Small film crews need moving shots inside halls, museums and studios, close to walls, scenery and performers. An open-bladed aircraft is not allowed there. The buyer wants an indoor filming drone with guarded propellers that carries the crew's own camera on its gimbal. It flies planned paths, and the pilot can take over at any moment.

It works in dry rooms. Position comes from ultra-wideband anchors already on the walls, and the aircraft must itself scan the room in colour and depth for path planning. Rehearsals are flown on a safety tether in place of the camera. Crews change between the two on set without opening the aircraft.

The guards must keep walls and bodies off the blades. Crew touch the aircraft only when it is disarmed, so disarming must be possible from outside the guards, and also by radio. One action must cut all power. This is a premium product: safe, steady flight matters more than cost.

| Need | Target or limit |
|---|---|
| Volume | 20 a year |
| Payload, camera with gimbal | 1 kg, held at 2 g (20 N) |
| Gimbal's base | four M4 screws on a 50 mm square; 12 V |
| Hover with payload | 10 minutes |
| Take-off mass with payload | 10 kg at most |
| Size in plan | 950 x 950 mm at most, for wide doors |
| Push on a guard | 30 N, no contact with a blade |
| Tether | 260 N upward, on a hook of 12 mm bar |
| Landing | 0.5 m/s sink rate |
| Room | up to 20 x 20 m |

## Design

**1. What has to be lifted**

My goal for the empty aircraft is 6.8 kg. The pieces as sized, with wiring, come nearer 7.75 kg, so I work everything at 8.75 kg with payload, or 86 N. That is an estimate until one is weighed.

**2. Eight rotors inside 950 mm**

Eight 15 inch propellers side by side in guards would need a ring 1,108 mm across the rotor axes and over 1.5 m in all. Four single rotors of 23 N give 92 N, less than the 98 N of a 10 kg aircraft. I stack two rotors in each of four ducts.

- Ducts are 420 mm across and 424 mm apart: 844 mm overall.
- Rotor planes lie 98 mm apart and turn in opposite hands.
- Thrust, less an assumed 17% for stacking: 8 x 23 x 0.83 = 153 N, or 1.78 times the weight.
- Hover takes about 5,500 rpm and 0.28 N m, against the motor's rated 0.35. At 7,300 rpm the torque is 0.28 x (7,300 / 5,500)² = 0.49 N m, against a peak of 0.5. That narrow margin rests on estimates: torque must be measured, and top speed capped if it is higher.

The propeller is screwed straight to a bought outrunner, so there is no reducer. The motor's own two bearings take the thrust.

**3. The battery opens the rear ducts**

Hover draws 1,665 W. A 22.2 V, 16 Ah pack gives 22.2 x 16 x 0.8 / 1,665 = 0.17 h on 80% of its charge. It is 77 x 190 mm and hangs low between the ducts. Its rear corners lie 38.5 mm from the centre line, where a full round wall would pass at 34 mm. So the rear walls stop short, and the rear rings get a straight side 48 mm from the centre line. The channel between them also takes the battery inlet.

The rear blades now reach 26 mm past those straight sides. Propellers of 12 inch would stay inside, but at equal speed they give (12 / 15)⁴ = 41% of the thrust. I keep 15 inch and close the channel instead: a printed grid below, where a hand works at the battery plug, and a clear screen above and behind. Gaps in both are 8 mm.

**4. Guards that are light but hold their shape**

Walls are 0.5 mm polycarbonate; doubling that adds about 0.4 kg. Stiffness comes from a 10 x 6 x 0.8 aluminium angle at each edge, and from 8 mm tube stays running between the rotors to ribbed posts. Printed links join neighbouring ducts and splice the rings. Blade tips clear the wall by 19 mm and the posts' ribs by about 10 mm. Cords across the top leave 80 mm squares, which cost little air.

**5. Arms that carry thrust and wires**

Each arm is a 25 x 0.8 mm 7075 tube. Both rotors load it with 46 N x 224 mm = 10.3 N m at the outer root clamp: 29 MPa, and about 0.5 mm of bending at the rotor. Carbon tube with a 1 mm wall would save some 22 g an arm, but aluminium takes clamps and cross holes without inserts. Dowels in the clamps set the rotor axes parallel.

Supply and signal leads run inside the tube and leave through 12 mm grommets, which pass their plugs. A tie 20 mm further on keeps the slack away from the blades.

**6. One rail for camera and tether**

A camera slung underneath would have legs and skids in its pan, so the gimbal stands on top. The price is the steep downward view. Its plate slides into a dovetail shoe from the front. A set screw locks it, and a sprung catch holds it if that screw is loose.

The tether eye uses the same plate. Its two M3 screws carry 130 N each, or 26 MPa. Below the shoe, the 4 mm roof plate is weakest at the catch's hole: 57 N x 29 mm on 26 mm³ gives about 64 MPa.

**7. Skids as the landing spring**

The legs leave through the waists between the ducts and splay 13.5 degrees. That widens the track from 200 to 390 mm. Each skid is a 16 x 1 mm tube resting on rubber caps at its ends, with its centre sleeve 5 mm above the floor. Four 190 mm cantilevers give about 164 N/mm together. Landing at 0.5 m/s bends them 4.2 mm and peaks near 690 N.

**8. Who commands, and what stops it**

A flight controller flies; a separate computer plans. Two multiplexer boards choose between pilot and computer, one for flight and one for the camera. Their plugs have 7, 8 and 6 poles, so one board's leads can't be swapped.

- Radio motor cut acts whichever source is chosen.
- A latching switch in the left waist opens the common return of the eight speed controllers' signal inputs.
- The battery plug, below the hoops, cuts everything.

Four corner radio modules serve the wall anchors, and a depth camera sits between the front ducts, behind their foremost line.

**Made for twenty a year**

- Printed nylon: posts, hubs, links, grid, camera bridge and cover. They have many odd angles and need no tooling.
- Walls: cut flat and wrapped on a former. The screen is bent hot.
- Rings: angle, rolled, aged, then drilled in a jig.
- Arms, legs, skids and stays: sawn tube.
- Plates: laser-cut, 7075 at the motors and 6061 in the centre, where clinch standoffs press in.
- Clamps, leg sockets, shoe and slide plate: milled 6061.
- Tees: turned and milled, with a welded sleeve.
- Bought: motors, propellers, speed controllers, battery, computer, flight controller, radios, sensors and fasteners.

**Built from the bottom plate up**

1. Fit leg sockets and legs to the bottom plate.
2. Build each arm with motors and duct aside, lay it in its root clamps, and close the top plate.
3. Fit camera bridge and links.
4. Fit power board, inlet and grid, then slide the screen in from the rear.
5. Stack the two decks and the roof plate on pillars, and lace the grilles.
6. Fit cover, shoe and slide plate; strap the battery in last.

For service, the battery comes off below with two straps and its plug. The electronics are reached by taking off shoe and cover.

**Check against the brief**

- Volume: met; only formers and jigs are needed.
- Payload, 20 N: met; the same path is sized for 260 N.
- Gimbal's base and 12 V: met, with four M4 threads on a 50 mm square in the slide plate, and a 12 V, 2 A converter shared with the 3 W video link.
- Hover: missed in the form that can be released. It is 10.2 minutes by calculation without the finger nets called for below, and about 1.4 N more lift, for their weight and drag together, uses up the spare; to be tested with a larger pack.
- Mass: an estimated 8.75 kg before the nets and a larger pack, to be weighed with both; my own 6.8 kg goal for the empty aircraft is missed.
- Size: met, 844 x 846 mm over the screw heads.
- Walls and bodies off the blades: missed. Walls are kept off, but a hand passes the 80 mm squares above, and an arm or a head the open undersides.
- Guard push: an estimated 4 mm on a ring, against tip gaps of 19 mm at the wall and about 10 mm at the posts; to be tested at the straight sides, the screen and the nets too. The dent in the 0.5 mm wall itself, between posts at blade height, isn't shown: it must be worked out, and the wall thickened or posts added if it nears 19 mm.
- Tether: 64 MPa in the roof plate, against a yield of about 240 MPa for 6061-T6; the eye's 15 mm hole takes the 12 mm hook; to be proof-pulled.
- Landing: 4.2 of 5 mm, or 4.5 mm at 10 kg, before the caps squash; to be tested. If they take the rest, the skids need a thicker wall.
- Room of 20 x 20 m, its scan in colour and depth, and planned paths: to be tested; the depth camera's range must be settled first.
- Camera and tether change: met, from outside; there is one plate, so the eye is unscrewed from it before the gimbal goes on.
- Pilot's takeover and stops: provided; to be tested.
- Cost: not costed.

Weak spots still open: thrust is just under the 1.8 times weight I would like, and rests on an assumed 23 N a rotor. Full throttle draws 176 A through a plug rated at 150 A, 250 A peak, so it is for bursts only: the plug's maker must say how long, and the flight controller must be set to that. 
The one that bars release: the top grilles stop walls and bodies, not hands or fingers, and the open undersides stop walls only. Before release each duct needs a finger-proof net above and below, with the gaps beside the battery closed too, and thrust and hover time, which the nets will cut, must be measured with them on; hover has only 2% spare, so I expect to need a larger pack. Three things have to be worked out together:

- Nets: mesh, cord and tension that keep them off the blades, 21 mm away, under a push of 30 N.
- Pack: its size follows from the measured loss. Pack and nets may add 1.25 kg before the aircraft reaches 10 kg, where thrust is at best 153 / 98 = 1.56 times the weight.
- Gaps beside the battery: the 37 mm slots where the front arms enter their ducts, and the open inner sides of the rear ducts, must be closed with the new pack and its straps still in reach.

None of these changes is in the model yet: it has no finger nets, the gaps beside the battery are still open, and the pack is still the 16 Ah one.

design.py (build123d, millimetres) builds the pieces and their assembly, and ends with product, the parts list, where each made piece names the folder of its shop programs. Its other words: bodies: what moves as one, the first standing still; joins: how the copies of a body hold; joints: a tree, each at 0 in the pose drawn; flexible: thin and springy; cables: drawn only; order: each copy with the way it comes from, and how far; show: about six seconds of the product at work; carries: the load of its use; yearly: how many are made in a year; spec: the ratings, loads, sizes and flows of such a product; drives: what moves each axis; tools: tool points with their payload; balances: it walks, flies, swims or balances. Part 1 of 3:

FILE: design.py
"""Indoor filming drone: eight coaxial rotors in four guard ducts, on fixed skids."""

from functools import cache
from math import acos, asin, atan, cos, degrees, hypot, pi, radians, sin, sqrt, tan

from build123d import *


# ---- Layout. Duct and arm pieces have their origin on the rotor axis at arm height, with x outward along the arm.
HALF_PITCH = 212  # rotor axis from either centre line
REACH = HALF_PITCH * sqrt(2)  # rotor axis from the middle: a 600 wheelbase
ARM_Z = 409
ARM_ANGLES = (-45, 45, 135, 225)  # front right, rear right, rear left, front left
M3_CLEAR, M4_CLEAR, SINK_D = 3.4, 4.5, 6.8
M3_CLOSE, M4_CLOSE = 3.2, 4.1  # for the bolts that keep a leg from turning
SINK_H = (SINK_D - M3_CLEAR) / 2
PLATE_T = 2

# ---- Ducts
DUCT_R, DUCT_H, WALL_T = 210, 158, 0.5
DUCT_TOP = ARM_Z + DUCT_H / 2
RIM_H, RIM_T, RIM_DROP = 10, 0.8, 1  # a ring's band, and how far it lies inside the wall's edge
RIM_FLANGE = 6  # turned inward: it stiffens the ring and takes the cords
WALL_IN = DUCT_R - WALL_T
RIM_IN = WALL_IN - RIM_T
RIM_Z = (DUCT_H - RIM_H) / 2 - RIM_DROP  # screw rows, from mid height
FLANGE_Z = (RIM_H - RIM_T) / 2  # flange and grille, from a screw row
RIM_GAP = 0.3  # degrees between a ring's ends, which meet at a duct link and are both bolted to it
STAY_ANGLES = (-52, 67)
POST_ANGLES = (0, *STAY_ANGLES)
FRONT_SCREW = -110  # wall screws with no post behind them
REAR_STAY, ROOT = -90, 180  # the posts at the two ends of a rear duct's straight side
END_SCREWS = (-173, 173)  # the ends of a front wall on its hoop
FRONT_WALL = (-175, 175)  # the arm passes between the ends
REAR_WALL = (-95, 150)
TANGENT = 135  # where a duct meets its neighbours
CHORD_X, CHORD_R = 48, 25  # straight inner side of the rear rims, and its corners
NOTCH_R, NOTCH_FLAT, NOTCH_DEPTH, NOTCH_GAP = 85, 58, 52, 2.5  # takes the cheek of the cover
CORD_D, CORD_HOLE, CORD_EDGE, CORD_LINES = 1, 2, 2.8, (-120, -40, 40, 120)  # the holes lie CORD_EDGE from the flange's edge
CHEEK_SCREWS = (178.4, 181.6)  # front rim to the cover's cheek
PORT_D, PORT_SCREW, PORT_SCREW_HOLE = 16, 5.8, 2.5  # proximity port; its screws stand so many degrees aside
LINK_Z, LINK_H, LINK_HALF, LINK_IN, LINK_ARM, LINK_BOLT = 64, 30, 16, 47, 10, 7
SWITCH_X, SWITCH_T = 75, 2  # the arming switch's panel, out from the left waist
GUARD_FROM, GUARD_BAYS, GUARD_PITCH, GUARD_BAR, GUARD_H, GUARD_BOLT = 107, 21, 10, 2, 2.5, 80  # grid under the channel
SCREEN_T, SCREEN_BEND, SCREEN_CORNER, SCREEN_RELIEF = 1.5, 1.5, 3, 2  # clear sheet over and behind the channel
SCREEN_FROM, SCREEN_BACK, SCREEN_LIP, SCREEN_WING = 150, 345, 320, 30  # y of its roof's front edge, its back and its lip's edge; a wing's width
SCREEN_FLANGE, SCREEN_SIDES, SCREEN_BOLTS = 12, (155, 330), (165, 300)  # depth of the roof's three flanges; y of the side ones' ends and bolts
SCREEN_VENT, SCREEN_VENT_AT, SCREEN_VENT_PITCH, SCREEN_VENT_ROWS = (22, 8), (29, 232), 14, 10  # air for the blade tips, too narrow for a 12 mm finger
POST_W, POST_T, POST_FOOT, POST_RIB, RIB_END = 12, 3, 16, 8, 3
POST_IN = RIM_IN - POST_T
NUT_SLOT, NUT_DEEP = 7.2, 3  # holds an M4 nut against turning
COLLAR_D, COLLAR_L, PRINT_PLAY = 31, 12, 0.15
STAY_D, STAY_WALL, STAY_FROM, STAY_TO, SOCKET_D, SOCKET_L, SOCKET_BORE = 8, 0.5, 22, 202, 12, 18, 8.3
SONAR_X, HOLDER_W, PAD_H, EAR_H = 199, 54, 28, 8
UWB_ANGLE, UWB_X, UWB_SIZE, UWB_HOLES, UWB_PLUG = 17, 201, (48, 32), ((-20, -11), (20, -11)), (18, 5)
BOARD_T = 1.6

# ---- Arms and rotors
TUBE_D, TUBE_WALL = 25, 0.8
ARM_L, ARM_END = 444, 178
ARM_START = ARM_END - ARM_L
CLAMP_W, CLAMP_T, CLAMP_H, CLAMP_GAP, CLAMP_BOLT = 40, 6, 16, 0.5, 16
ROOT_CLAMPS, TIP_CLAMPS = (40, 76), (-32, 32)  # from the middle; from the rotor axis
PIN_D, PIN_L, PIN_SEAT, PIN_HOLE = 3, 6, 2.98, 3.1
PIN_STATIONS = (ROOT_CLAMPS[0] - REACH, TIP_CLAMPS[0])
GROMMET_X, GROMMET_D, GROMMET_BORE = -170, 15, 12  # passes an XT30 plug, 10.2 x 5.2
PLUG_SCREW_X = ARM_END - 10
DECK_Z = CLAMP_H + PLATE_T  # outer face of a motor plate
MOTOR_D, MOTOR_H, MOTOR_BASE, MOTOR_PCD = 47, 27, 5, 25  # standard base: 4 x M3 on a 25 circle
MOTOR_HOLES = [(MOTOR_PCD / 2 * cos(radians(a)), MOTOR_PCD / 2 * sin(radians(a))) for a in ARM_ANGLES]
SHAFT_D, BEARING_D, BEARING_W, BEARING_Z = 4, 9, 4, (2, 17)  # 684ZZ
PROP_R, PROP_PITCH, PROP_HUB, PROP_BOLT, PROP_CAP = 190.5, 140, 8, 6, 2  # 15 x 5.5 inch; standard hub: 4 bore, 2 x M3 12 apart
BLADE = ((6, 15, 6), (26, 22, 4.5), (55, 36, 3.5), (85, 38, 3), (125, 31, 2.4), (165, 21, 1.8), (PROP_R - 0.5, 9, 1))  # radius, chord, thickness
VENT_Y, VENT_D, WINDOW_X, PLATE_WINDOW = 13.5, 8, 19, (10, 28, 3)
ESC_X, ESC_SIZE, TIE_X, TONGUE_W = -79, (62, 25, 9), (-98, -60), 25
LEAD_TIE_X = GROMMET_X + 20  # holds the speed controllers' leads to the arm, out of the blades' reach
TIED_LEADS = {"black": (2.8, 12), "red": (2.8, 0), "white": (1.6, -10)}  # diameter, and angle about the arm from its grommet

# ---- Landing gear
TRACK, SPLAY = 195, 13.5
SKID_D, SKID_WALL, SKID_L, CAP_D, CAP_L, CAP_END, CAP_BORE = 16, 1, 448, 29, 33, 4, 15.6
SKID_Z = CAP_D / 2
LEG_L = 405
LEG_RISE = (ARM_Z - SKID_Z) / cos(radians(SPLAY))  # along the leg, from the skid to the middle of its socket
LEG_X = TRACK - LEG_RISE * sin(radians(SPLAY))
TEE_D, TEE_TOP, TEE_FLOOR, TEE_BALL, TEE_END = 29, 40, 12, 6, -2
TEE_BOLTS, TEE_SPOT, SPOT_D = (18, 32), 13.9, 8
SLEEVE_D, SLEEVE_L, SLEEVE_BORE, SLEEVE_EDGE = 19, 40, SKID_D + 0.1, 0.4  # 5 above the floor: the skids spring by less in a landing at 0.5 m/s
TEE_SEAT = SLEEVE_D + 0.1
LEG_BORE = TUBE_D + 0.1  # a slip fit on precision-drawn tube
BLOCK_L, BLOCK_W, BLOCK_R, BLOCK_BOLT, BLOCK_THREAD = 42, 32, 3, (17, 12), 8
BLOCK_HOLES = [(a * BLOCK_BOLT[0], b * BLOCK_BOLT[1]) for a in (-1, 1) for b in (-1, 1)]

# ---- Centre frame
LOW_Z, TOP_Z = ARM_Z - DECK_Z, ARM_Z + DECK_Z  # outer faces of the two centre plates
FRAME_X, FRAME_Y, FRAME_CLEAR, TAIL_W, TAIL_Y, ROOT_WINDOW = 124, 92, 214, 52, 138, 24
CLINCH_HOLE, CLINCH_L, TRAY_STANDOFF = 4.2, 14, 10
PDB_SIZE, PDB_T, PDB_BORE = 116, 2, 50
PDB_Z = TOP_Z - PLATE_T + CLINCH_L
PDB_HOLES = [(a * 52, b * 21) for a in (-1, 1) for b in (-1, 1)]
PDB_SOCKET = (50, 8)  # XT30 sockets: along an arm, and to either side of it
PDB_PAD, PDB_AUX = (8, 43), {"battery": (52, 0), "sense": (52, 11), "5 V": (-52, -6), "12 V": (-52, 6)}
TRAY_T, TRAY_BEND, TRAY_LIP, TRAY_SHIELD = 1, 1, 14, 34  # the shields reach 12 below the lower blades
TRAY_STOPS, SIDE_FROM, SHIELD_FROM = (50, 70), -84, 22  # widths of the front and rear stop; where the sides begin, and where they deepen
TRAY_Z = LOW_Z + PLATE_T - TRAY_STANDOFF  # its upper face
BATTERY, BATTERY_Y, PAD_T = (77, 190, 65), 6, 5
TRAY_HOLES = [(a * 18, BATTERY_Y + b * 78) for a in (-1, 1) for b in (-1, 1)]
TRAY_W, TRAY_L = BATTERY[0] + 1, BATTERY[1] + 1  # between the sides, and between the stops
BATTERY_TOP = TRAY_Z - TRAY_T - PAD_T
STRAP_Y, STRAP_W, STRAP_T, FOAM = (BATTERY_Y - 46, BATTERY_Y + 46), 20, 1.5, (70, 22)
INLET_Y, INLET_Z, INLET, INLET_BOLT = 130, 347, (28, 14), 19  # the plug's grip hangs below the hoops
INLET_FLANGE, INLET_NOSE, PLUG_L, INLET_PLAY, HOUSING_T = 3, 17, 20, 0.6, 1.5
PILLAR_D, PILLARS = 8, (45, 32, 40)
DECK1_Z, DECK_T = TOP_Z + PILLARS[0], 1.5
DECK2_Z = DECK1_Z + DECK_T + PILLARS[1]
ROOF_Z, ROOF_T = DECK2_Z + DECK_T + PILLARS[2], 4
PILLAR_X, PILLAR_Y = (ROOT_CLAMPS[1] + CLAMP_BOLT) / sqrt(2), (ROOT_CLAMPS[1] - CLAMP_BOLT) / sqrt(2)
PILLAR_HOLES = [(a * PILLAR_X, b * PILLAR_Y) for a in (-1, 1) for b in (-1, 1)]
DECK_X, DECK_FRONT, DECK_REAR, DECK_BORE, DECK_SLOT, DECK_R = 108, -72, 82, 30, (52, 10, 32), 4
SPACER_H, SPACER_STUD = 6, 8
COMPUTER, COMPUTER_AT, COMPUTER_HOLES = (83, 58), (0, 49), [(a * 38, b * 26) for a in (-1, 1) for b in (-1, 1)]
MUX_SIZE, MUX_AT, MUX_HOLES = (40, 46), ((-23, -45), (23, -45)), [(a * 16, b * 19) for a in (-1, 1) for b in (-1, 1)]
MUX_PLUGS = {"pilot": (0, 18), "computer": (9, 9), "out": (0, -18)}
TAG_SIZE, TAG_AT, TAG_HOLES = (64, 50), (0, 46), [(a * 28, b * 21) for a in (-1, 1) for b in (-1, 1)]
TAG_PLUGS, TAG_HOST = [(x, -19) for x in (6.5, 17.5, -17.5, -6.5)], (0, 20)
PILOT, PILOT_Y = (82, 50, 16), -44
SENSOR_AT, LEAD_D = (PDB_PAD[0], 80), 6.3  # the battery's leads are 8 AWG
LEAD_Z = PDB_Z + PDB_T + LEAD_D / 2
SIDE_X, SIDE_UNIT = 84, (42, 26, 12)  # regulator, receiver and the two links

# ---- Cover, shoe and eye
COVER_T, COVER_LIP, COVER_EDGES = 1.2, 5, (3, 2.2)  # edge radii along the front and the rear ducts
DOME_TOP, DOME_R, DOME_LONG, DOME_Y = 579, 238, 356, 70
NOSE, FRONT_SCOOP, SPUR, REAR_SCOOP, TAIL = (8, -205), (65, -65), (178, 7.5), (112, 47), (46, 128)
STEP_Z, STEP_Y = ROOF_Z + ROOF_T + COVER_T, 46
BACK_Y, BACK_LEAN, BACK_TOP, BACK_R = 148, 10, 577, 22
CHEEK_R = DUCT_R - 0.1
COVER_SCREW_X, COVER_SEAT = 171, 8
OUTLET_Z, OUTLET = STEP_Z + 14.5, (16, 6)  # gimbal outlet
SHOE_W, SHOE_FRONT, SHOE_BACK, SHOE_FLOOR, SHOE_RAIL, SHOE_BAR = 112, -49, 44, 3, 13, 21.5
DOVE_W, DOVE_L, DOVE_H, DOVE_R, DOVE_ANGLE, DOVE_PLAY = 98, 77, 6, 10, 60, 0.2
DOVE_LEAN = DOVE_H / tan(radians(DOVE_ANGLE))
SHOE_FLOOR_HOLES, SHOE_RAIL_HOLES = ((-36, -38), (36, -38)), ((-52, 30), (52, 30))
SHOE_WINDOW, SHOE_SLOT, SHOE_POCKET, POCKET_X, POCKET_Z, POCKET_DEEP = (84, 60, 8), (24, 7), (30, 12, 3.5), 30, 10, 4
LOCK_Y, LOCK_X, LOCK_W, LOCK_R, LOCK_L = -16, 44, 6, 1.6, 12
RAMP_L, RAMP_ANGLE, RAMP_R, RAMP_HALF, FLARE, SLIDE_EDGE = 4, 30, 6, 43, 5, 1.2  # lead-in of floor, rails and plate
CATCH_Y, CATCH_D, CATCH_L, CATCH_W, CATCH_UP, CATCH_SEAT, CATCH_CLEAR = -40, 7, 16, 4, 3, 6.98, 8
SLIDE_WINDOW, SLIDE_WINDOW_AT, GIMBAL_PITCH = (34, 12), (23, 12.5), 50  # the gimbal's damped base: 4 x M4 on a 50 square
SLIDE_WINDOWS = [(a * SLIDE_WINDOW_AT[0], b * SLIDE_WINDOW_AT[1]) for a in (-1, 1) for b in (-1, 1)]
GIMBAL_HOLES = [(a * GIMBAL_PITCH / 2, b * GIMBAL_PITCH / 2) for a in (-1, 1) for b in (-1, 1)]
EYE_T, EYE_FOOT, EYE_RISE, EYE_R, EYE_HOLE, EYE_BOLT, EYE_THREAD = 6, 42, 66, 14, 15, 28, 8
EYE_WINDOW = ((27, 15), (15, 43))  # half width and height of its lower and upper edge

# ---- Camera bridge
CAMERA_W, CAMERA_H, CAMERA_Y, CAMERA_Z, CAMERA_BACK, CAMERA_BOLT = 34, 43, -393, 420.5, 12, 12
USB_WAY = (14, 8.5)  # passes a USB-C plug's overmould, 12.35 x 6.5
BRIDGE_T, BRIDGE_H, BRIDGE_LIP, BRIDGE_HOLE = 3, 28, 13, 17
BRIDGE_SCREW, BRIDGE_ROOT, BRIDGE_PITCH = -92, -95, 16  # angles on the front right duct; height between the screws

UP = (Align.CENTER, Align.CENTER, Align.MIN)
DOWN = (Align.CENTER, Align.CENTER, Align.MAX)


def polar(r, angle):
    return r * cos(radians(angle)), r * sin(radians(angle))


def radial(angle, z=0, r=0):
    """A place at radius r whose z axis points outward."""
    return Rot(0, 0, angle) * Pos(r, 0, z) * Rot(0, 90, 0)


def band(r0, r1, start, end):
    """A sector of a ring."""
    with BuildSketch() as sketch:
        with BuildLine():
            CenterArc((0, 0), r0, 1, end - start)
            CenterArc((0, 0), r1, 1, end - start)
            Line(polar(r0, 1), polar(r1, 1))
            Line(polar(r0, 1 + end - start), polar(r1, 1 + end - start))
        make_face()
    return sketch.sketch.rotate(Axis.Z, start - 1)


def radial_holes(holes, r0=POST_IN - 12, r1=DUCT_R + 4):
    """Drills for holes (angle, height, diameter) through a duct."""
    return [radial(a, z, r0) * Cylinder(d / 2, r1 - r0, align=UP, mode=Mode.PRIVATE) for a, z, d in holes]


# ================================================================ Ducts
PORT_HOLES = [(0, 0, PORT_D), (-PORT_SCREW, 0, PORT_SCREW_HOLE), (PORT_SCREW, 0, PORT_SCREW_HOLE)]
FRONT_TOP, FRONT_LOW = (*POST_ANGLES, FRONT_SCREW), (*POST_ANGLES, FRONT_SCREW, *END_SCREWS)
REAR_ROW = (*POST_ANGLES, REAR_STAY)
LINK_TURN = degrees(asin(LINK_BOLT / WALL_IN))


def link_holes(angle):
    """In a wall: one bolt takes the wall alone, two take the ring with it."""
    return [(angle + a, b * z, M3_CLEAR) for a, z in ((0, LINK_Z), (-LINK_TURN, RIM_Z), (LINK_TURN, RIM_Z)) for b in (-1, 1)]


FRONT_WALL_HOLES = [*PORT_HOLES, *[(a, RIM_Z, M4_CLEAR) for a in FRONT_TOP], *[(a, -RIM_Z, M4_CLEAR) for a in FRONT_LOW],
                    *link_holes(TANGENT), *link_holes(-TANGENT), *[(BRIDGE_SCREW, b * BRIDGE_PITCH / 2, M3_CLEAR) for b in (-1, 1)]]
REAR_WALL_HOLES = [*PORT_HOLES, *[(a, b * RIM_Z, M4_CLEAR) for a in REAR_ROW for b in (-1, 1)], *link_holes(TANGENT)]
NOTCH_Z = DUCT_H / 2 - NOTCH_DEPTH + NOTCH_R  # centre of the notch's round ends
RIM_MID = WALL_IN - RIM_T / 2
CHORD = HALF_PITCH - CHORD_X
CHORD_TURN = degrees(acos((CHORD - CHORD_R) / (RIM_MID - CHORD_R)))


def notch():
    """The U toward the middle of the aircraft, with its edge square to the wall."""
    steps, wall = list(range(0, 81, 5)), DUCT_R - WALL_T / 2
    with BuildPart() as cutter:
        for depth in (140, 230):
            with BuildSketch(Plane.YZ.offset(-depth)):
                with BuildLine():
                    sides = [Edge.make_spline([Vector(side * depth * tan((NOTCH_FLAT + NOTCH_R * sin(radians(a))) / wall), NOTCH_Z - NOTCH_R * cos(radians(a))) for a in steps], parameters=steps) for side in (-1, 1)]
                    add(sides)
                    Line(sides[0] @ 0, sides[1] @ 0)
                    Line(sides[0] @ 1, sides[1] @ 1)
                make_face()
        loft(ruled=True)
    return cutter.part


def front_wall(hand):
    cutter, sector = notch(), band(WALL_IN, DUCT_R, *FRONT_WALL)
    with BuildPart() as wall:
        extrude(sector, DUCT_H / 2, both=True)
        add(cutter, mode=Mode.SUBTRACT)
        add(radial_holes(FRONT_WALL_HOLES), mode=Mode.SUBTRACT)
        if hand < 0:
            mirror(about=Plane.XZ, mode=Mode.REPLACE)
    return wall.part


@cache
def make_right_front_wall():
    return front_wall(1)


@cache
def make_left_front_wall():
    return front_wall(-1)


@cache
def make_rear_wall():
    sector = band(WALL_IN, DUCT_R, *REAR_WALL)
    with BuildPart() as wall:
        extrude(sector, DUCT_H / 2, both=True)
        add(radial_holes(REAR_WALL_HOLES), mode=Mode.SUBTRACT)
    return wall.part


FLANGE_IN = RIM_FLANGE - RIM_T / 2  # the flange's edge, inward from the band's middle line


def on_chord(offset, inset=0):
    """A point of a rear ring's straight side."""
    return polar(hypot(CHORD - inset, offset), degrees(atan(offset / (CHORD - inset))) - TANGENT)


def cord_ends(rear):
    """Both ends of each grille cord on the flange's edge, with the angle that the rim faces there."""
    cords, edge = [], RIM_MID - FLANGE_IN
    for way in (TANGENT, -TANGENT):
        for offset in CORD_LINES:
            aside = degrees(asin(offset / edge))
            ends = [(polar(edge, a), a) for a in (way + aside, way + 180 - aside)]
            if rear and way < 0:
                ends[0] = (on_chord(offset, FLANGE_IN), way)
            cords.append(ends)
    return cords


def cord_holes(rear):
    return [Vector(*at) + Vector(*polar(CORD_EDGE, angle)) for cord in cord_ends(rear) for at, angle in cord]


def rim_holes(rear, top):
    """Point, facing angle and diameter of each hole in a ring's band. A front ring is drilled for both ducts."""
    holes = [*[(a, M4_CLEAR) for a in ((*REAR_ROW, ROOT) if rear else FRONT_TOP if top else FRONT_LOW)], *[(TANGENT + b * LINK_TURN, M3_CLEAR) for b in (-1, 1)]]
    if not rear:
        holes = sorted({*holes, *[(-a, d) for a, d in holes]}) + [(a, PORT_SCREW_HOLE) for a in CHEEK_SCREWS if top]
    straight = [y - HALF_PITCH for y in SCREEN_BOLTS] if top else [-GUARD_BOLT, GUARD_BOLT]
    return [(polar(RIM_MID, a), a, d) for a, d in holes] + [(on_chord(offset), -TANGENT, M3_CLEAR) for offset in straight if rear]


def ring_outline(rear, grow):
    with BuildSketch() as outline:
        Circle(RIM_MID + grow)
        if rear:
            with Locations(Rot(0, 0, -TANGENT) * Pos(CHORD + grow, 0)):
                Rectangle(DUCT_R, 2 * DUCT_R, align=(Align.MIN, Align.CENTER), mode=Mode.SUBTRACT)
            fillet([v for v in outline.vertices() if v.X < 0], CHORD_R + grow)
    return outline.sketch


def rim(rear, top, hand=1):
    """A rim has its flange at the top, a hoop at the bottom."""
    up, seam = 1 if top else -1, band(RIM_IN - RIM_FLANGE, DUCT_R, TANGENT - RIM_GAP / 2, TANGENT + RIM_GAP / 2)
    outside, inside, edge = (ring_outline(rear, grow) for grow in (RIM_T / 2, -RIM_T / 2, -FLANGE_IN))
    with BuildPart() as ring:
        for opening, z, height in ((inside, 0, RIM_H), (edge, up * FLANGE_Z, RIM_T)):
            with BuildSketch(Plane.XY.offset(z - height / 2)):
                add(outside)
                add([opening, seam], mode=Mode.SUBTRACT)
            extrude(amount=height)
        for at, angle, d in rim_holes(rear, top):
            with Locations(Pos(*at) * radial(angle)):
                Cylinder(d / 2, 3 * RIM_T, mode=Mode.SUBTRACT)
        if top:
            with Locations(*cord_holes(rear)):
                Cylinder(CORD_HOLE / 2, RIM_H, align=UP, mode=Mode.SUBTRACT)
        if hand < 0:
            mirror(about=Plane.XZ, mode=Mode.REPLACE)
    return ring.part


@cache
def make_front_rim():
    return rim(rear=False, top=True)


@cache
def make_front_hoop():
    return rim(rear=False, top=False)


@cache
def make_rear_rim():
    return rim(rear=True, top=True, hand=-1)


@cache
def make_rear_hoop():
    return rim(rear=True, top=False, hand=-1)


@cache
def make_left_rear_rim():
    return rim(rear=True, top=True)


@cache
def make_left_rear_hoop():
    return rim(rear=True, top=False)


def grille(rear):
    """Eight cords, knotted where they cross. Each end goes through a hole in the rim's flange and is hitched round its edge."""
    web, gap = CORD_EDGE - CORD_HOLE / 2 + 0.2, 0.04
    with BuildPart() as hitch:
        with BuildSketch(Plane.XZ):
            with Locations((web / 2 - gap, 0)):
                RectangleRounded(web + 2 * CORD_D, RIM_T + gap + 2 * CORD_D - 0.1, CORD_D)
                Rectangle(web, RIM_T + gap, mode=Mode.SUBTRACT)
        extrude(amount=0.55 * CORD_D, both=True)
    with BuildPart() as net:
        with Locations(Rot(0, 0, TANGENT)):
            with Locations(*[(x, y) for x in CORD_LINES for y in CORD_LINES]):
                Box(1.6 * CORD_D, 1.6 * CORD_D, 1.6 * CORD_D)
        for ends in cord_ends(rear):
            a, b = (Vector(*at) - Vector(*polar(CORD_D / 2, angle)) for at, angle in ends)
            with Locations(Plane(a, x_dir=(0, 0, 1), z_dir=b - a)):
                Cylinder(CORD_D / 2, (b - a).length, align=UP)
            with Locations(*[Pos(*at) * Rot(0, 0, angle) for at, angle in ends]):
                add(hitch.part)
    return net.part


@cache
def make_front_grille():
    return grille(False)


@cache
def make_rear_grille():
    return grille(True)


def post_bar():
    """The ribbed upright between the flanges of rim and hoop, with a wide foot on each band."""
    foot = RIM_H - 2 * RIM_T
    with BuildPart() as bar:
        for width, z, height in ((POST_W, 0, 2 * RIM_Z), (POST_FOOT, RIM_Z, foot), (POST_FOOT, -RIM_Z, foot)):
            with BuildSketch(Plane.XY.offset(z)):
                with Locations((RIM_IN, 0)):
                    Rectangle(2 * POST_T, width)
                Circle(RIM_IN, mode=Mode.INTERSECT)
            extrude(amount=height / 2, both=True)
        with BuildSketch(Plane.XZ):
            upper = [(POST_IN, RIM_Z - 7), (POST_IN - RIB_END, RIM_Z - 9), (POST_IN - POST_RIB, PAD_H / 2)]
            Polygon(*upper, *[(x, -z) for x, z in reversed(upper)], align=None)
        extrude(amount=POST_T / 2, both=True)
        with Locations((POST_IN - NUT_DEEP / 2, 0, RIM_Z), (POST_IN - NUT_DEEP / 2, 0, -RIM_Z)):
            Box(NUT_DEEP, POST_W, foot)
            Box(NUT_DEEP, NUT_SLOT, foot, mode=Mode.SUBTRACT)
        add(radial_holes([(0, b * RIM_Z, M4_CLEAR) for b in (-1, 1)]), mode=Mode.SUBTRACT)
    return bar.part


@cache
def make_stay_post():
    bar = post_bar()
    with BuildPart() as post:
        add(bar)
        with Locations(radial(0, 0, STAY_TO - SOCKET_L)):
            Cylinder(SOCKET_D / 2, POST_IN + 1 - STAY_TO + SOCKET_L, align=UP)
            Cylinder(SOCKET_BORE / 2, SOCKET_L, align=UP, mode=Mode.SUBTRACT)
            Cone(SOCKET_BORE / 2 + 0.6, SOCKET_BORE / 2, 0.6, align=UP, mode=Mode.SUBTRACT)
    return post.part


@cache
def make_root_post():
    """Sits on a rear arm, and holds the front ends of the rings' straight sides."""
    bar, bore = post_bar(), TUBE_D / 2 + PRINT_PLAY
    with BuildPart() as post:
        add(bar)
        with Locations(radial(0, 0, RIM_IN)):
            Cylinder(COLLAR_D / 2, COLLAR_L, align=DOWN)
            Cylinder(bore, 3 * COLLAR_L, mode=Mode.SUBTRACT)
        with Locations(radial(0, 0, RIM_IN - COLLAR_L)):
            Cone(bore + 0.6, bore, 0.6, align=UP, mode=Mode.SUBTRACT)
    return post.part


UWB_PLACE = Rot(0, 0, UWB_ANGLE) * Plane((UWB_X, 0, 0), x_dir=(0, -1, 0), z_dir=(-1, 0, 0)).location


@cache
def make_corner_post():
    """Carries the proximity sensor's port and, on a wing, the corner radio."""
    bar, wing = post_bar(), band(WALL_IN - 2, WALL_IN, 0, UWB_ANGLE + 8)
    with BuildPart() as post:
        add(bar)
        for width, height in ((PAD_H - 2, PAD_H), (HOLDER_W, EAR_H)):
            with BuildSketch():
                with Locations((SONAR_X, 0)):
                    Rectangle(DUCT_R - SONAR_X, width, align=(Align.MIN, Align.CENTER))
                Circle(WALL_IN, mode=Mode.INTERSECT)
                add(wing)
            extrude(amount=height / 2, both=True)
        with Locations(*[UWB_PLACE * Pos(x, b * y) for x, y in UWB_HOLES for b in (-1, 1)]):
            Cylinder(2.9, 6.8, align=DOWN)
        with Locations(*[UWB_PLACE * Pos(*at) for at in UWB_HOLES]):
            Cylinder(0.85, 9, align=DOWN, mode=Mode.SUBTRACT)
        with Locations((SONAR_X, 0, 0)):
            Box(POST_RIB, POST_W, PAD_H + 2, align=(Align.MAX, Align.CENTER, Align.CENTER), mode=Mode.SUBTRACT)
        add(radial_holes([(0, 0, PORT_D + 0.4), *PORT_HOLES[1:]]), mode=Mode.SUBTRACT)
    return post.part


@cache
def make_sensor_holder():
    """Plugs the end of the arm, and holds the proximity sensor against the corner post."""
    with BuildPart() as holder:
        with BuildSketch(Plane.YZ.offset(ARM_END)):
            RectangleRounded(PAD_H, PAD_H, 4)
        extrude(amount=SONAR_X - ARM_END)
        with BuildSketch(Plane.YZ.offset(SONAR_X)):
            SlotOverall(HOLDER_W - 2, EAR_H)
        extrude(amount=-9)
        with Locations(radial(0, 0, ARM_END)):
            Cylinder(TUBE_D / 2 - TUBE_WALL - PRINT_PLAY, 20, align=DOWN)
        chamfer(holder.edges().sort_by(Axis.X)[0], 0.8)
        with Locations(radial(0, 0, SONAR_X)):
            Cylinder(6, 45, align=DOWN, mode=Mode.SUBTRACT)
            Box(22.4, 20.4, BOARD_T, align=DOWN, mode=Mode.SUBTRACT)
            Box(19, 17, SONAR_X - ARM_END - 2, align=DOWN, mode=Mode.SUBTRACT)
        with Locations((ARM_END + 6, PAD_H / 2, 0)):
            Box(8, PAD_H / 2, 16, mode=Mode.SUBTRACT)
        with Locations((PLUG_SCREW_X, 0, 0)):
            Cylinder(0.85, TUBE_D / 2, align=UP, mode=Mode.SUBTRACT)
        add(radial_holes([(b * PORT_SCREW, 0, 1.7) for b in (-1, 1)], r0=SONAR_X - 11), mode=Mode.SUBTRACT)
    return holder.part


@cache
def make_stay_hub():
    """Sits on the arm between the motor clamps; its square ends bear on both motor plates. Only the rear ducts use its third socket."""
    half, bore, sockets = TIP_CLAMPS[1] - CLAMP_T / 2 - 0.2, TUBE_D / 2 + PRINT_PLAY, (*STAY_ANGLES, REAR_STAY)
    with BuildPart() as hub:
        Cylinder(TUBE_D / 2 + 2, 2 * half, rotation=(0, 90, 0))
        with Locations((2 - half, 0, 0), (half - 2, 0, 0)):
            Box(4, TUBE_D + 3, 2 * CLAMP_H - 0.2)
        with Locations(*[radial(a) for a in sockets]):
            Cylinder(SOCKET_D / 2, STAY_FROM + SOCKET_L, align=UP)
        with Locations(*[radial(a, 0, STAY_FROM) for a in sockets]):
            Cylinder(SOCKET_BORE / 2, 2 * SOCKET_L, align=UP, mode=Mode.SUBTRACT)
        with Locations(*[radial(a, 0, STAY_FROM + SOCKET_L) for a in sockets]):
            Cone(SOCKET_BORE / 2, SOCKET_BORE / 2 + 0.6, 0.6, align=DOWN, mode=Mode.SUBTRACT)
        Cylinder(bore, 2 * half, rotation=(0, 90, 0), mode=Mode.SUBTRACT)
        with Locations(radial(0, 0, half), radial(180, 0, half)):
            Cone(bore, bore + 0.5, 0.5, align=DOWN, mode=Mode.SUBTRACT)
        with Locations(*[(x, y, 0) for x, y in MOTOR_HOLES]):  # room for the motor screws' heads
            with Locations((0, 0, CLAMP_H), (0, 0, -CLAMP_H)):
                Cylinder(3.4, 7, mode=Mode.SUBTRACT)
    return hub.part


def tube(d, wall, length, holes=(), start=0):
    """Along x. holes: station, angle about the tube from +y toward +z, diameter, and whether through both walls."""
    with BuildPart() as part:
        with BuildSketch(Plane.YZ.offset(start)):
            Circle(d / 2)
            Circle(d / 2 - wall, mode=Mode.SUBTRACT)
        extrude(amount=length)
        for x, angle, hole, through in holes:
            with Locations(Pos(x, 0, 0) * Rot(angle - 90, 0, 0)):
                Cylinder(hole / 2, d + 2, align=(Align.CENTER,) * 3 if through else UP, mode=Mode.SUBTRACT)
    return part.part


@cache
def make_stay():
    return tube(STAY_D, STAY_WALL, STAY_TO - STAY_FROM)


LINK_BOLTS = [(0, 0), (-LINK_BOLT, RIM_Z - LINK_Z), (LINK_BOLT, RIM_Z - LINK_Z)]  # x and z


def waist(start, end):
    """The gap between two ducts in plan; x points out of the aircraft."""
    with BuildSketch() as gap:
        with Locations((start, 0)):
            Rectangle(end - start, 40, align=(Align.MIN, Align.CENTER))
        with Locations((0, HALF_PITCH), (0, -HALF_PITCH)):
            Circle(DUCT_R, mode=Mode.SUBTRACT)
    return gap.sketch


@cache
def make_duct_link():
    """Fills the waist between two ducts and splices their rings; its arm takes a screw of the cover."""
    body, arm, cheek = waist(-LINK_HALF, LINK_HALF), waist(-LINK_IN, 0), band(DUCT_R - 1, CHEEK_R + COVER_T + 0.4, 255, 262.5)
    with BuildPart() as link:
        extrude(body, LINK_H / 2, both=True)
        with BuildSketch(Plane.XY.offset(LINK_H / 2)):
            add(arm)
            with Locations((0, HALF_PITCH), Pos(0, -HALF_PITCH) * Rot(0, 0, 202.5)):  # room for the cover's cheek
                add(cheek, mode=Mode.SUBTRACT)
        extrude(amount=-LINK_ARM)
        with Locations(*[(x, 0, z) for x, z in LINK_BOLTS]):
            Cylinder(M3_CLEAR / 2, 10, rotation=(90, 0, 0), mode=Mode.SUBTRACT)
        with Locations((COVER_SCREW_X - HALF_PITCH, 0, LINK_H / 2)):
            Cylinder(2, 8, align=DOWN, mode=Mode.SUBTRACT)
    return link.part


@cache
def make_switch_link():
    """The lower link of the left waist. Its panel stands between the two walls, so the arming switch is worked from outside the guards."""
    body, panel = waist(-LINK_HALF, LINK_HALF), waist(SWITCH_X - SWITCH_T, SWITCH_X)
    with BuildPart() as link:
        extrude(body, LINK_H / 2, both=True)
        with BuildSketch(Plane.XY.offset(-LINK_H / 2)):
            add(panel)
        extrude(amount=LINK_H / 2 + LINK_Z + LINK_ARM)
        with BuildSketch(Plane.XZ):
            foot, back = -LINK_H / 2, SWITCH_X - SWITCH_T
            Polygon((0, foot), (back, foot), (back, LINK_Z - LINK_ARM), (back - LINK_ARM, LINK_H / 2), (0, LINK_H / 2), align=None)
        extrude(amount=SWITCH_T / 2, both=True)
        with Locations(*[(x, 0, -z) for x, z in LINK_BOLTS]):
            Cylinder(M3_CLEAR / 2, 10, rotation=(90, 0, 0), mode=Mode.SUBTRACT)
        with Locations(radial(0, LINK_Z, SWITCH_X)):
            Cylinder(3.65, SWITCH_T, align=DOWN, mode=Mode.SUBTRACT)
    return link.part


GUARD_HALF = CHORD_X - RIM_T / 2  # between the two rear hoops
GUARD_BOLTS = [(a, HALF_PITCH + b * GUARD_BOLT) for a in (-1, 1) for b in (-1, 1)]


@cache
def make_channel_guard():
    """A grid that ties the two rear hoops together and keeps the hand at the battery plug under the blades. z = 0 is the hoops' screw row."""
    length = GUARD_BAYS * GUARD_PITCH + GUARD_BAR
    with BuildPart() as guard:
        with BuildSketch(Plane.XY.offset(-RIM_H / 2)):
            with Locations(*[(0, GUARD_FROM + k * GUARD_PITCH) for k in range(GUARD_BAYS + 1)]):
                Rectangle(2 * GUARD_HALF, GUARD_BAR)
            with Locations((0, GUARD_FROM + GUARD_BAYS * GUARD_PITCH / 2)):
                Rectangle(GUARD_BAR, length)
            with Locations((0, INLET_Y)):
                Rectangle(INLET[0] + 6, INLET[1] + 6)
                Rectangle(INLET[0] + 2, INLET[1] + 2, mode=Mode.SUBTRACT)
        extrude(amount=GUARD_H)
        with Locations(*[(a * (GUARD_HALF - GUARD_BAR / 2), GUARD_FROM + GUARD_BAYS * GUARD_PITCH / 2, -RIM_H / 2) for a in (-1, 1)]):
            Box(GUARD_BAR, length, RIM_H / 2, align=UP)
        with Locations(*[(a * (GUARD_HALF - GUARD_BAR / 2), y, 0) for a, y in GUARD_BOLTS]):
            Box(GUARD_BAR, GUARD_PITCH + GUARD_BAR, RIM_H)
            Cylinder(M3_CLEAR / 2, GUARD_BAR, rotation=(0, 90, 0), mode=Mode.SUBTRACT)
    return guard.part


SCREEN_OUTER = SCREEN_BEND + SCREEN_T
SCREEN_HALF = GUARD_HALF - SCREEN_OUTER  # the roof between its bends
WING_ANGLE = 90 - TANGENT - REAR_STAY  # a wing touches its wall at the last post
WING_SCREW = Vector(HALF_PITCH, HALF_PITCH) + Vector(*polar(DUCT_R, 90 + WING_ANGLE))
WING_ROOT = Vector(WING_SCREW.X - (WING_SCREW.Y - SCREEN_BACK) / tan(radians(WING_ANGLE)), SCREEN_BACK)
SCREEN_HOLES = [  # a point on the face that bears, the angle from there into the sheet, and the diameter
    *[((a * GUARD_HALF, y, RIM_Z), 90 + a * 90, M3_CLEAR) for a in (-1, 1) for y in SCREEN_BOLTS],
    *[((a * WING_SCREW.X, WING_SCREW.Y, b * RIM_Z), 90 + a * WING_ANGLE, M4_CLEAR) for a in (-1, 1) for b in (-1, 1)]]


def screen_section(*corners):
    """The bent sheet, which lies to the right of its outer face."""
    with BuildSketch() as section:
        with BuildLine():
            FilletPolyline(*corners, radius=SCREEN_OUTER)
            offset(amount=SCREEN_T, side=Side.RIGHT)
        make_face()
    return section.sketch


def short(edge):
    """Whether an edge only crosses the screen's thickness."""
    return edge.length < SCREEN_OUTER


def screen_vents():
    with BuildSketch() as vents:
        with GridLocations(2 * SCREEN_VENT_AT[0], SCREEN_VENT_PITCH, 2, SCREEN_VENT_ROWS):
            SlotOverall(*SCREEN_VENT)
    return vents.sketch


def screen_reliefs():
    """Beside the bends of roof and lip."""
    with BuildSketch() as reliefs:
        with GridLocations(2 * SCREEN_HALF + SCREEN_RELIEF, DUCT_H, 2, 2):
            SlotOverall(2 * (SCREEN_OUTER + SCREEN_RELIEF), SCREEN_RELIEF, rotation=90)
    return reliefs.sketch


@cache
def make_channel_screen():
    """Shuts the channel over and behind the rear blades. Its roof is bolted between the rims, its wings lie under the walls' last screws, and its lip reaches the channel guard. z = 0 is arm height."""
    top, rear, tip = DUCT_H / 2, SCREEN_BACK + SCREEN_T, WING_ROOT + Vector(*polar(SCREEN_WING, WING_ANGLE))
    plan = screen_section(tip, WING_ROOT, (-WING_ROOT.X, WING_ROOT.Y), (-tip.X, tip.Y))
    side = screen_section((SCREEN_FROM, top - SCREEN_FLANGE), (SCREEN_FROM, top), (rear, top), (rear, -top), (SCREEN_LIP, -top))
    across = screen_section((-GUARD_HALF, top - SCREEN_FLANGE), (-GUARD_HALF, top), (GUARD_HALF, top), (GUARD_HALF, top - SCREEN_FLANGE))
    vents, reliefs = screen_vents(), screen_reliefs()
    with BuildPart() as screen:
        extrude(plan, top, both=True)  # back and wings
        fillet(screen.edges().filter_by(short).group_by(Axis.Y)[-1], SCREEN_CORNER)
        with BuildSketch(Plane.XZ.offset(-rear)):
            add(reliefs)
            with Locations((0, top), (0, -top)):
                Rectangle(2 * SCREEN_HALF, 2 * SCREEN_OUTER)
        extrude(amount=SCREEN_T, mode=Mode.SUBTRACT)
        extrude(Plane.YZ * side, SCREEN_HALF, both=True)  # front flange, roof and lip
        extrude(Plane.XZ.offset(-SCREEN_SIDES[0]) * across, SCREEN_SIDES[1] - SCREEN_SIDES[0], dir=(0, 1, 0))  # side flanges
        fillet(screen.edges().filter_by(short).filter_by_position(Axis.Y, SCREEN_LIP - 1, SCREEN_LIP + 1), SCREEN_CORNER)
        fillet(screen.edges().filter_by(short).filter_by_position(Axis.Z, top - SCREEN_FLANGE - 1, top - SCREEN_FLANGE + 1), SCREEN_CORNER)
        extrude(Pos(0, SCREEN_VENT_AT[1], top) * vents, SCREEN_T, dir=(0, 0, -1), mode=Mode.SUBTRACT)
        for at, angle, d in SCREEN_HOLES:
            with Locations(Pos(*at) * radial(angle)):
                Cylinder(d / 2, SCREEN_T, align=UP, mode=Mode.SUBTRACT)
    return screen.part


# ================================================================ Arms
ARM_HOLES = [*[(x, 270, PIN_HOLE, False) for x in PIN_STATIONS], (GROMMET_X, 0, GROMMET_D, True), (PLUG_SCREW_X, 90, PORT_SCREW_HOLE, False)]


@cache
def make_arm():
    return tube(TUBE_D, TUBE_WALL, ARM_L, ARM_HOLES, ARM_START)


@cache
def make_clamp_half():
    """The tube's axis is z; the flat back lies toward -y."""
    with BuildPart() as half:
        with BuildSketch() as outline:
            with Locations((0, -CLAMP_GAP)):
                Rectangle(CLAMP_W, CLAMP_H - CLAMP_GAP, align=(Align.CENTER, Align.MAX))
            fillet(outline.vertices(), 1)
            Circle(TUBE_D / 2, mode=Mode.SUBTRACT)
        extrude(amount=CLAMP_T / 2, both=True)
        with Locations(Plane.XZ.offset(CLAMP_H)):
            with Locations((-CLAMP_BOLT, 0), (CLAMP_BOLT, 0)):
                Hole(M3_CLEAR / 2)
            Hole(PIN_SEAT / 2)
    return half.part


def motor_plate_outline():
    with BuildSketch() as plate:
        RectangleRounded(2 * TIP_CLAMPS[1] + 12, CLAMP_W + 3, 5)
        with Locations((ESC_X, 0)):
            RectangleRounded(ESC_SIZE[0] + 8, TONGUE_W, 4)
        with Locations((ESC_X / 2, 0)):
            Rectangle(-ESC_X / 2, TONGUE_W)
        fillet([v for v in plate.vertices() if abs(v.X + TIP_CLAMPS[1] + 6) < 0.01 and abs(v.Y) < TONGUE_W / 2 + 0.01], 2)
        Circle(5, mode=Mode.SUBTRACT)
        with Locations(*MOTOR_HOLES, *[(x, b * CLAMP_BOLT) for x in TIP_CLAMPS for b in (-1, 1)]):
            Circle(M3_CLEAR / 2, mode=Mode.SUBTRACT)
        with Locations((ESC_X, 0)):
            SlotOverall(ESC_SIZE[0] - 4, 15, mode=Mode.SUBTRACT)
        with Locations((0, VENT_Y), (0, -VENT_Y)):  # under the motor's vents
            Circle(VENT_D / 2, mode=Mode.SUBTRACT)
        with Locations((WINDOW_X, 0), (-WINDOW_X, 0)):
            RectangleRounded(*PLATE_WINDOW, mode=Mode.SUBTRACT)
    return plate.sketch


def flat(outline, thickness):
    with BuildPart() as plate:
        extrude(outline, thickness, dir=(0, 0, 1))
    return plate.part


@cache
def make_motor_plate():
    return flat(motor_plate_outline(), PLATE_T)


# ================================================================ Landing gear
LEG_HOLES = [*[(z - TEE_FLOOR, 90, M3_CLOSE, True) for z in TEE_BOLTS], (LEG_RISE - TEE_FLOOR, 0, M4_CLOSE, True)]
TEE_END_R = sqrt((TEE_D / 2) ** 2 - (TEE_BALL - TEE_END) ** 2)


@cache
def make_leg():
    return tube(TUBE_D, TUBE_WALL, LEG_L, LEG_HOLES)


@cache
def make_skid():
    return tube(SKID_D, SKID_WALL, SKID_L, start=-SKID_L / 2)


@cache
def make_tee():
    """A cup that saddles its sleeve. The leg's axis is z, the skid's y."""
    with BuildPart() as tee:
        with BuildSketch(Plane.XZ):
            with BuildLine():
                foot = RadiusArc((TEE_END_R, TEE_END), (TEE_D / 2, TEE_BALL), -TEE_D / 2)
                Polyline(foot @ 1, (TEE_D / 2, TEE_TOP - 1), (TEE_D / 2 - 1, TEE_TOP), (LEG_BORE / 2 + 0.5, TEE_TOP), (LEG_BORE / 2, TEE_TOP - 0.5), (LEG_BORE / 2, TEE_FLOOR), (0, TEE_FLOOR), (0, TEE_END), foot @ 0)
            make_face()
        revolve(axis=Axis.Z)
        Cylinder(TEE_SEAT / 2, TEE_D + 2, rotation=(90, 0, 0), mode=Mode.SUBTRACT)
        with Locations(*[radial(a, z, TEE_SPOT) for a in (0, 180) for z in TEE_BOLTS]):
            Cylinder(SPOT_D / 2, 2, align=UP, mode=Mode.SUBTRACT)
            Cylinder(M3_CLOSE / 2, 4, align=DOWN, mode=Mode.SUBTRACT)
    return tee.part


@cache
def make_tee_sleeve():
    with BuildPart() as sleeve:
        Cylinder(SLEEVE_D / 2, SLEEVE_L)
        Cylinder(SLEEVE_BORE / 2, SLEEVE_L, mode=Mode.SUBTRACT)
        chamfer(sleeve.edges().filter_by(GeomType.CIRCLE), SLEEVE_EDGE)
    return sleeve.part


@cache
def make_leg_socket():
    """Stands between the centre plates; x points outward."""
    with BuildPart() as block:
        with BuildSketch():
            RectangleRounded(BLOCK_L, BLOCK_W, BLOCK_R)
        extrude(amount=CLAMP_H, both=True)
        Cylinder(LEG_BORE / 2, 4 * CLAMP_H, rotation=(0, -SPLAY, 0), mode=Mode.SUBTRACT)
        Cylinder(M4_CLOSE / 2, BLOCK_W, rotation=(90, 0, 0), mode=Mode.SUBTRACT)
        with Locations(*BLOCK_HOLES):
            with Locations((0, 0, CLAMP_H), (0, 0, -CLAMP_H)):
                Cylinder(1.5, 2 * BLOCK_THREAD, mode=Mode.SUBTRACT)
                Cylinder(1.25, 2 * (BLOCK_THREAD + 2.5), mode=Mode.SUBTRACT)
    return block.part


@cache
def make_skid_cap():
    """Ribbed rubber; its closed end lies at z = 0, the tube comes from +z."""
    with BuildPart() as cap:
        Cylinder(CAP_D / 2, CAP_L, align=UP)
        fillet(cap.edges().filter_by(GeomType.CIRCLE), 4)
        with Locations(*[(0, 0, CAP_L * k / 4) for k in (1, 2, 3)]):
            Torus(CAP_D / 2 + 0.2, 1.7, mode=Mode.SUBTRACT)
        with Locations((0, 0, CAP_END)):
            Cylinder(CAP_BORE / 2, CAP_L, align=UP, mode=Mode.SUBTRACT)
    return cap.part


# ================================================================ Cover, shoe, eye, bridge
def cover_plan(inset):
    with BuildSketch() as plan:
        with BuildLine():
            ThreePointArc(NOSE, FRONT_SCOOP, (SPUR[0], -SPUR[1]))
            Line((SPUR[0], -SPUR[1]), SPUR)
            ThreePointArc(SPUR, REAR_SCOOP, TAIL)
            corner = Line(TAIL, (TAIL[0] - 8, BACK_Y + 10)) @ 1
            mirror(about=Plane.YZ)
            Line((-NOSE[0], NOSE[1]), NOSE)
            Line(corner, (-corner.X, corner.Y))
        make_face()
        if inset:
            offset(amount=-inset, kind=Kind.INTERSECTION)
    return plan.sketch

def cover_body(inset):
    """The dome, cut back between the ducts, stepped for the shoe, and leaning at the rear."""
    plan = Pos(0, 0, DUCT_TOP - inset) * cover_plan(inset)
    with BuildPart() as body:
        with BuildSketch(Plane.XY.offset(DOME_TOP - DOME_R)):
            with Locations((0, DOME_Y)):
                Ellipse(DOME_R - inset, DOME_LONG - inset)
            split(bisect_by=Plane.YZ)
        revolve(axis=Axis((0, 0, DOME_TOP - DOME_R), (0, 1, 0)))
        extrude(plan, DOME_TOP - DUCT_TOP + 10, dir=(0, 0, 1), mode=Mode.INTERSECT)
        with BuildSketch(Plane.YZ) as side:
            back = [(BACK_Y - inset - (z - DUCT_TOP) * tan(radians(BACK_LEAN)), z) for z in (DUCT_TOP - 5, BACK_TOP - inset)]
            Polygon((NOSE[1] - 5, DUCT_TOP - 5), *back, (STEP_Y + inset, DOME_TOP + 10), (STEP_Y + inset, STEP_Z - inset), (NOSE[1] - 5, STEP_Z - inset), align=None)
            fillet(side.vertices().sort_by(Axis.X)[-2], BACK_R - inset)
        extrude(amount=DUCT_R, both=True, mode=Mode.INTERSECT)
        for k, edge in enumerate(COVER_EDGES):
            scoops = body.faces().filter_by(GeomType.CYLINDER).sort_by(Axis.Y)[2 * k:2 * k + 2]
            fillet(scoops.edges().filter_by(GeomType.BSPLINE), edge - inset)
    return body.part


COVER_NEST = 45  # it lies across the corners of the printer's bed
SWITCH_PLACE = radial(180, ARM_Z, HALF_PITCH + SWITCH_X)


@cache
def make_cover():
    outer, room, mouth = cover_body(0), cover_body(COVER_T), cover_plan(COVER_LIP)
    wall, ledge = band(CHEEK_R, CHEEK_R + COVER_T, 144, 216), band(RIM_IN - 4, CHEEK_R + COVER_T + 0.5, 143, 217)
    radius, boss = NOTCH_R - NOTCH_GAP, band(WALL_IN, CHEEK_R + 4.5, CHEEK_SCREWS[0] - 1.2, CHEEK_SCREWS[1] + 1.2)
    with BuildPart() as cheek:  # hangs behind the rim, in the notch of a front wall
        extrude(wall, DUCT_H / 2 + 1, dir=(0, 0, 1))
        with BuildSketch(Plane.YZ):
            with BuildLine():
                sides = [ThreePointArc([(side * CHEEK_R * sin((NOTCH_FLAT + radius * sin(radians(a))) / CHEEK_R), NOTCH_Z - radius * cos(radians(a))) for a in (0, 36, 72)]) for side in (-1, 1)]
                Line(sides[0] @ 0, sides[1] @ 0)
                Line(sides[0] @ 1, sides[1] @ 1)
            make_face()
        extrude(amount=2 * DUCT_R, both=True, mode=Mode.INTERSECT)
        extrude(Pos(0, 0, RIM_Z) * boss, RIM_H / 2 - 1, both=True)
        add(radial_holes([(a, RIM_Z, 1.7) for a in CHEEK_SCREWS], r1=DUCT_R + 6), mode=Mode.SUBTRACT)
    fronts = [Rot(0, 0, a) * Pos(REACH, 0, ARM_Z) for a in (ARM_ANGLES[0], ARM_ANGLES[3])]
    with BuildPart() as cover:
        add(room)
        for place in fronts:
            extrude(place * Pos(0, 0, DUCT_H / 2) * ledge, 2.5, dir=(0, 0, 1), mode=Mode.SUBTRACT)
        with Locations((COVER_SCREW_X + 5, 0, DUCT_TOP), (-COVER_SCREW_X - 5, 0, DUCT_TOP)):  # solid under the side screws
            Box(22, 30, 60, mode=Mode.SUBTRACT)
        with BuildSketch(Plane.XY.offset(DUCT_TOP)):  # a lip stiffens the free edge of the rear walls
            Rectangle(2 * SPUR[0], BACK_Y, align=(Align.CENTER, Align.MIN))
            add(mouth, mode=Mode.SUBTRACT)
            with Locations((0, BACK_Y - COVER_LIP)):
                Rectangle(2 * SPUR[0], COVER_LIP, align=(Align.CENTER, Align.MIN))
        extrude(amount=2, both=True, mode=Mode.SUBTRACT)
        hollow = cover.part
        add(outer, mode=Mode.REPLACE)
        add(hollow, mode=Mode.SUBTRACT)
        add([place * cheek.part for place in fronts])
        with Locations((COVER_SCREW_X, 0, DUCT_TOP + COVER_SEAT), (-COVER_SCREW_X, 0, DUCT_TOP + COVER_SEAT)):
            Cylinder(3.2, 20, align=UP, mode=Mode.SUBTRACT)
            Cylinder(M3_CLEAR / 2, COVER_SEAT, align=DOWN, mode=Mode.SUBTRACT)
        with Locations(*[(x, y, STEP_Z) for x, y in SHOE_FLOOR_HOLES + SHOE_RAIL_HOLES]):
            Cylinder(2, 4 * COVER_T, mode=Mode.SUBTRACT)
        with Locations((0, CATCH_Y, STEP_Z)):
            Cylinder(CATCH_CLEAR / 2, 4 * COVER_T, mode=Mode.SUBTRACT)
        with Locations((0, STEP_Y, OUTLET_Z)):
            Box(OUTLET[0] + 0.3, 4 * COVER_T, OUTLET[1] + 0.3, mode=Mode.SUBTRACT)
    return cover.part.rotate(Axis.Z, COVER_NEST, transform=True)


RAMP_Y, RAMP_H = SHOE_FRONT + RAMP_L - RAMP_R, RAMP_R * tan(radians(RAMP_ANGLE))


@cache
def make_shoe():
    """Dovetail shoe for the gimbal's slide plate, open toward the front."""
    with BuildPart() as shoe:
        with BuildSketch(Plane.XZ.offset(-SHOE_BACK)):
            half, shoulder = SHOE_W / 2, SHOE_BAR - SHOE_RAIL
            Polygon((-half, 0), (half, 0), (half, SHOE_RAIL), (half - shoulder, SHOE_BAR), (shoulder - half, SHOE_BAR), (-half, SHOE_RAIL), align=None)
        extrude(amount=SHOE_BACK - SHOE_FRONT)
        fillet(shoe.edges().filter_by(Axis.Z).group_by(Axis.Y)[0], 2)
        with Locations((0, DOVE_L / 2 - DOVE_LEAN, SHOE_RAIL)):
            Box(2 * SHOE_W, SHOE_W, SHOE_BAR, align=(Align.CENTER, Align.MAX, Align.MIN), mode=Mode.SUBTRACT)
        for z, lean in ((SHOE_FLOOR, 0), (SHOE_FLOOR + DOVE_H, DOVE_LEAN), (SHOE_RAIL, DOVE_LEAN)):
            with BuildSketch(Plane.XY.offset(z)):
                with Locations((0, -DOVE_L / 2)):
                    RectangleRounded(DOVE_W - 2 * lean, 2 * DOVE_L - 2 * lean, DOVE_R - lean)
        loft(ruled=True, mode=Mode.SUBTRACT)
        with BuildSketch():
            RectangleRounded(*SHOE_WINDOW)
        extrude(amount=SHOE_FLOOR, mode=Mode.SUBTRACT)
        with BuildSketch(Plane.XZ.offset(-SHOE_BACK)):
            with Locations((0, OUTLET_Z - STEP_Z)):
                SlotOverall(*SHOE_SLOT)
        extrude(amount=12, mode=Mode.SUBTRACT)
        with BuildSketch(Plane.XZ.offset(-SHOE_BACK)):
            with Locations((POCKET_X, POCKET_Z), (-POCKET_X, POCKET_Z)):
                RectangleRounded(*SHOE_POCKET)
        extrude(amount=POCKET_DEEP, mode=Mode.SUBTRACT)
        with BuildSketch(Plane.XY.offset(SHOE_FLOOR)):  # flared mouth
            lip = DOVE_W / 2 - DOVE_LEAN
            Polygon((-lip - FLARE, SHOE_FRONT), (lip + FLARE, SHOE_FRONT), (lip, SHOE_FRONT + FLARE), (-lip, SHOE_FRONT + FLARE), align=None)
        extrude(amount=SHOE_RAIL, mode=Mode.SUBTRACT)
        with BuildSketch(Plane.YZ):  # ramp, which runs out round at each end
            Polygon((RAMP_Y, SHOE_FLOOR - RAMP_H), (RAMP_Y + RAMP_R, SHOE_FLOOR), (RAMP_Y, SHOE_FLOOR), align=None)
        extrude(amount=RAMP_HALF, both=True, mode=Mode.SUBTRACT)
        with Locations((RAMP_HALF, RAMP_Y, SHOE_FLOOR), (-RAMP_HALF, RAMP_Y, SHOE_FLOOR)):
            Cone(0, RAMP_R, RAMP_H, align=DOWN, mode=Mode.SUBTRACT)
        with Locations((0, CATCH_Y)):
            Cylinder(CATCH_SEAT / 2, SHOE_FLOOR, align=UP, mode=Mode.SUBTRACT)
        with Locations(*[(x, y, SHOE_FLOOR) for x, y in SHOE_FLOOR_HOLES]):
            Cone(M3_CLEAR / 2, SINK_D / 2, SINK_H, align=DOWN, mode=Mode.SUBTRACT)
        with Locations(*SHOE_FLOOR_HOLES, *SHOE_RAIL_HOLES):
            Cylinder(M3_CLEAR / 2, SHOE_RAIL, align=UP, mode=Mode.SUBTRACT)
        with Locations(Pos(0, LOCK_Y) * radial(0, SHOE_FLOOR + DOVE_H / 2, DOVE_W / 2 - 5)):
            Cylinder(2, 15, align=UP, mode=Mode.SUBTRACT)
    return shoe.part


@cache
def make_slide_plate():
    """Locks either way round; its plain spine runs over the safety catch."""
    widest = DOVE_PLAY + DOVE_LEAN * SLIDE_EDGE / DOVE_H
    with BuildPart() as plate:
        for z, lean in ((0, widest + SLIDE_EDGE), (SLIDE_EDGE, widest), (DOVE_H, DOVE_PLAY + DOVE_LEAN)):
            with BuildSketch(Plane.XY.offset(z)):
                RectangleRounded(DOVE_W - 2 * lean, DOVE_L - 2 * lean, DOVE_R - lean)
        loft(ruled=True)
        with BuildSketch():
            with Locations(*SLIDE_WINDOWS):
                SlotOverall(*SLIDE_WINDOW)
            with Locations(*[(b * (LOCK_X + 5), b * LOCK_Y) for b in (-1, 1)]):  # the lock screw enters here
                RectangleRounded(10, LOCK_W, LOCK_R)
            with Locations(*GIMBAL_HOLES):
                Circle(2)
            with Locations((-EYE_BOLT, 0), (EYE_BOLT, 0)):
                Circle(M3_CLEAR / 2)
        extrude(amount=DOVE_H, mode=Mode.SUBTRACT)
        with Locations((-EYE_BOLT, 0), (EYE_BOLT, 0)):
            Cone(SINK_D / 2, M3_CLEAR / 2, SINK_H, align=UP, mode=Mode.SUBTRACT)
    return plate.part


def eye_outline():
    slope = degrees(atan(EYE_RISE / EYE_FOOT) + asin(EYE_R / hypot(EYE_RISE, EYE_FOOT)))
    x, y = polar(EYE_R, 90 - slope)
    (low_w, low), (high_w, high) = EYE_WINDOW
    with BuildSketch() as eye:
        with BuildLine():
            Polyline((-x, EYE_RISE + y), (-EYE_FOOT, 0), (EYE_FOOT, 0), (x, EYE_RISE + y))
            ThreePointArc((x, EYE_RISE + y), (0, EYE_RISE + EYE_R), (-x, EYE_RISE + y))
        make_face()
        fillet(eye.vertices().group_by(Axis.Y)[0], 1.5)
        with BuildSketch(mode=Mode.SUBTRACT) as window:
            Polygon((-low_w, low), (low_w, low), (high_w, high), (-high_w, high), align=None)
            fillet(window.vertices(), 3)
        with Locations((0, EYE_RISE - 1)):
            Circle(EYE_HOLE / 2, mode=Mode.SUBTRACT)
    return eye.sketch


@cache
def make_tether_eye():
    outline = eye_outline()
    with BuildPart() as eye:
        extrude(outline, EYE_T, dir=(0, 0, 1))
        with Locations(*[Pos(b * EYE_BOLT, 0, EYE_T / 2) * Rot(-90, 0, 0) for b in (-1, 1)]):
            Cylinder(1.5, EYE_THREAD, align=UP, mode=Mode.SUBTRACT)
            Cylinder(1.25, EYE_THREAD + 2.2, align=UP, mode=Mode.SUBTRACT)
    return eye.part


@cache
def make_camera_bridge():
    """A cradle for the depth camera on two pierced wings, each with a foot on a front duct."""
    duct = Rot(0, 0, ARM_ANGLES[0]) * Pos(REACH, 0, ARM_Z)
    root, tip = (duct * Pos(*polar(DUCT_R + BRIDGE_T / 2, BRIDGE_ROOT))).position, Vector(CAMERA_W / 2, CAMERA_Y + BRIDGE_T, ARM_Z)
    foot = band(DUCT_R, DUCT_R + BRIDGE_T, BRIDGE_ROOT - 0.6, BRIDGE_SCREW + 1.6)
    with BuildPart() as bridge:
        with BuildSketch(Plane(tip, x_dir=root - tip, z_dir=(root - tip).cross(Vector(0, 0, 1)))):
            Rectangle((root - tip).length, BRIDGE_H, align=(Align.MIN, Align.CENTER))
            with Locations((15, 0), (36, 0)):
                Circle(BRIDGE_HOLE / 2, mode=Mode.SUBTRACT)
        extrude(amount=BRIDGE_T / 2, both=True)
        extrude(duct * foot, BRIDGE_H / 2, both=True)
        add([duct * hole for hole in radial_holes([(BRIDGE_SCREW, b * BRIDGE_PITCH / 2, M3_CLEAR) for b in (-1, 1)])], mode=Mode.SUBTRACT)
        mirror(about=Plane.YZ)
        face = Plane((0, CAMERA_Y, CAMERA_Z), x_dir=(1, 0, 0), z_dir=(0, -1, 0))
        with Locations(face):
            Box(CAMERA_W + 1, CAMERA_H + 2 * BRIDGE_T, CAMERA_BACK + BRIDGE_T, align=DOWN)
            Box(CAMERA_W + 1, CAMERA_H + 2 * BRIDGE_T, BRIDGE_LIP, align=UP)
            Box(CAMERA_W + 2, CAMERA_H + 0.4, BRIDGE_LIP, align=UP, mode=Mode.SUBTRACT)
            Box(CAMERA_W - 5.6, CAMERA_H - 5.6, CAMERA_BACK, align=DOWN, mode=Mode.SUBTRACT)
            Box(*USB_WAY, 2 * CAMERA_BACK, align=DOWN, mode=Mode.SUBTRACT)
            with Locations((0, CAMERA_BOLT), (0, -CAMERA_BOLT)):
                Cylinder(M3_CLEAR / 2, 2 * CAMERA_BACK, align=DOWN, mode=Mode.SUBTRACT)
    return bridge.part
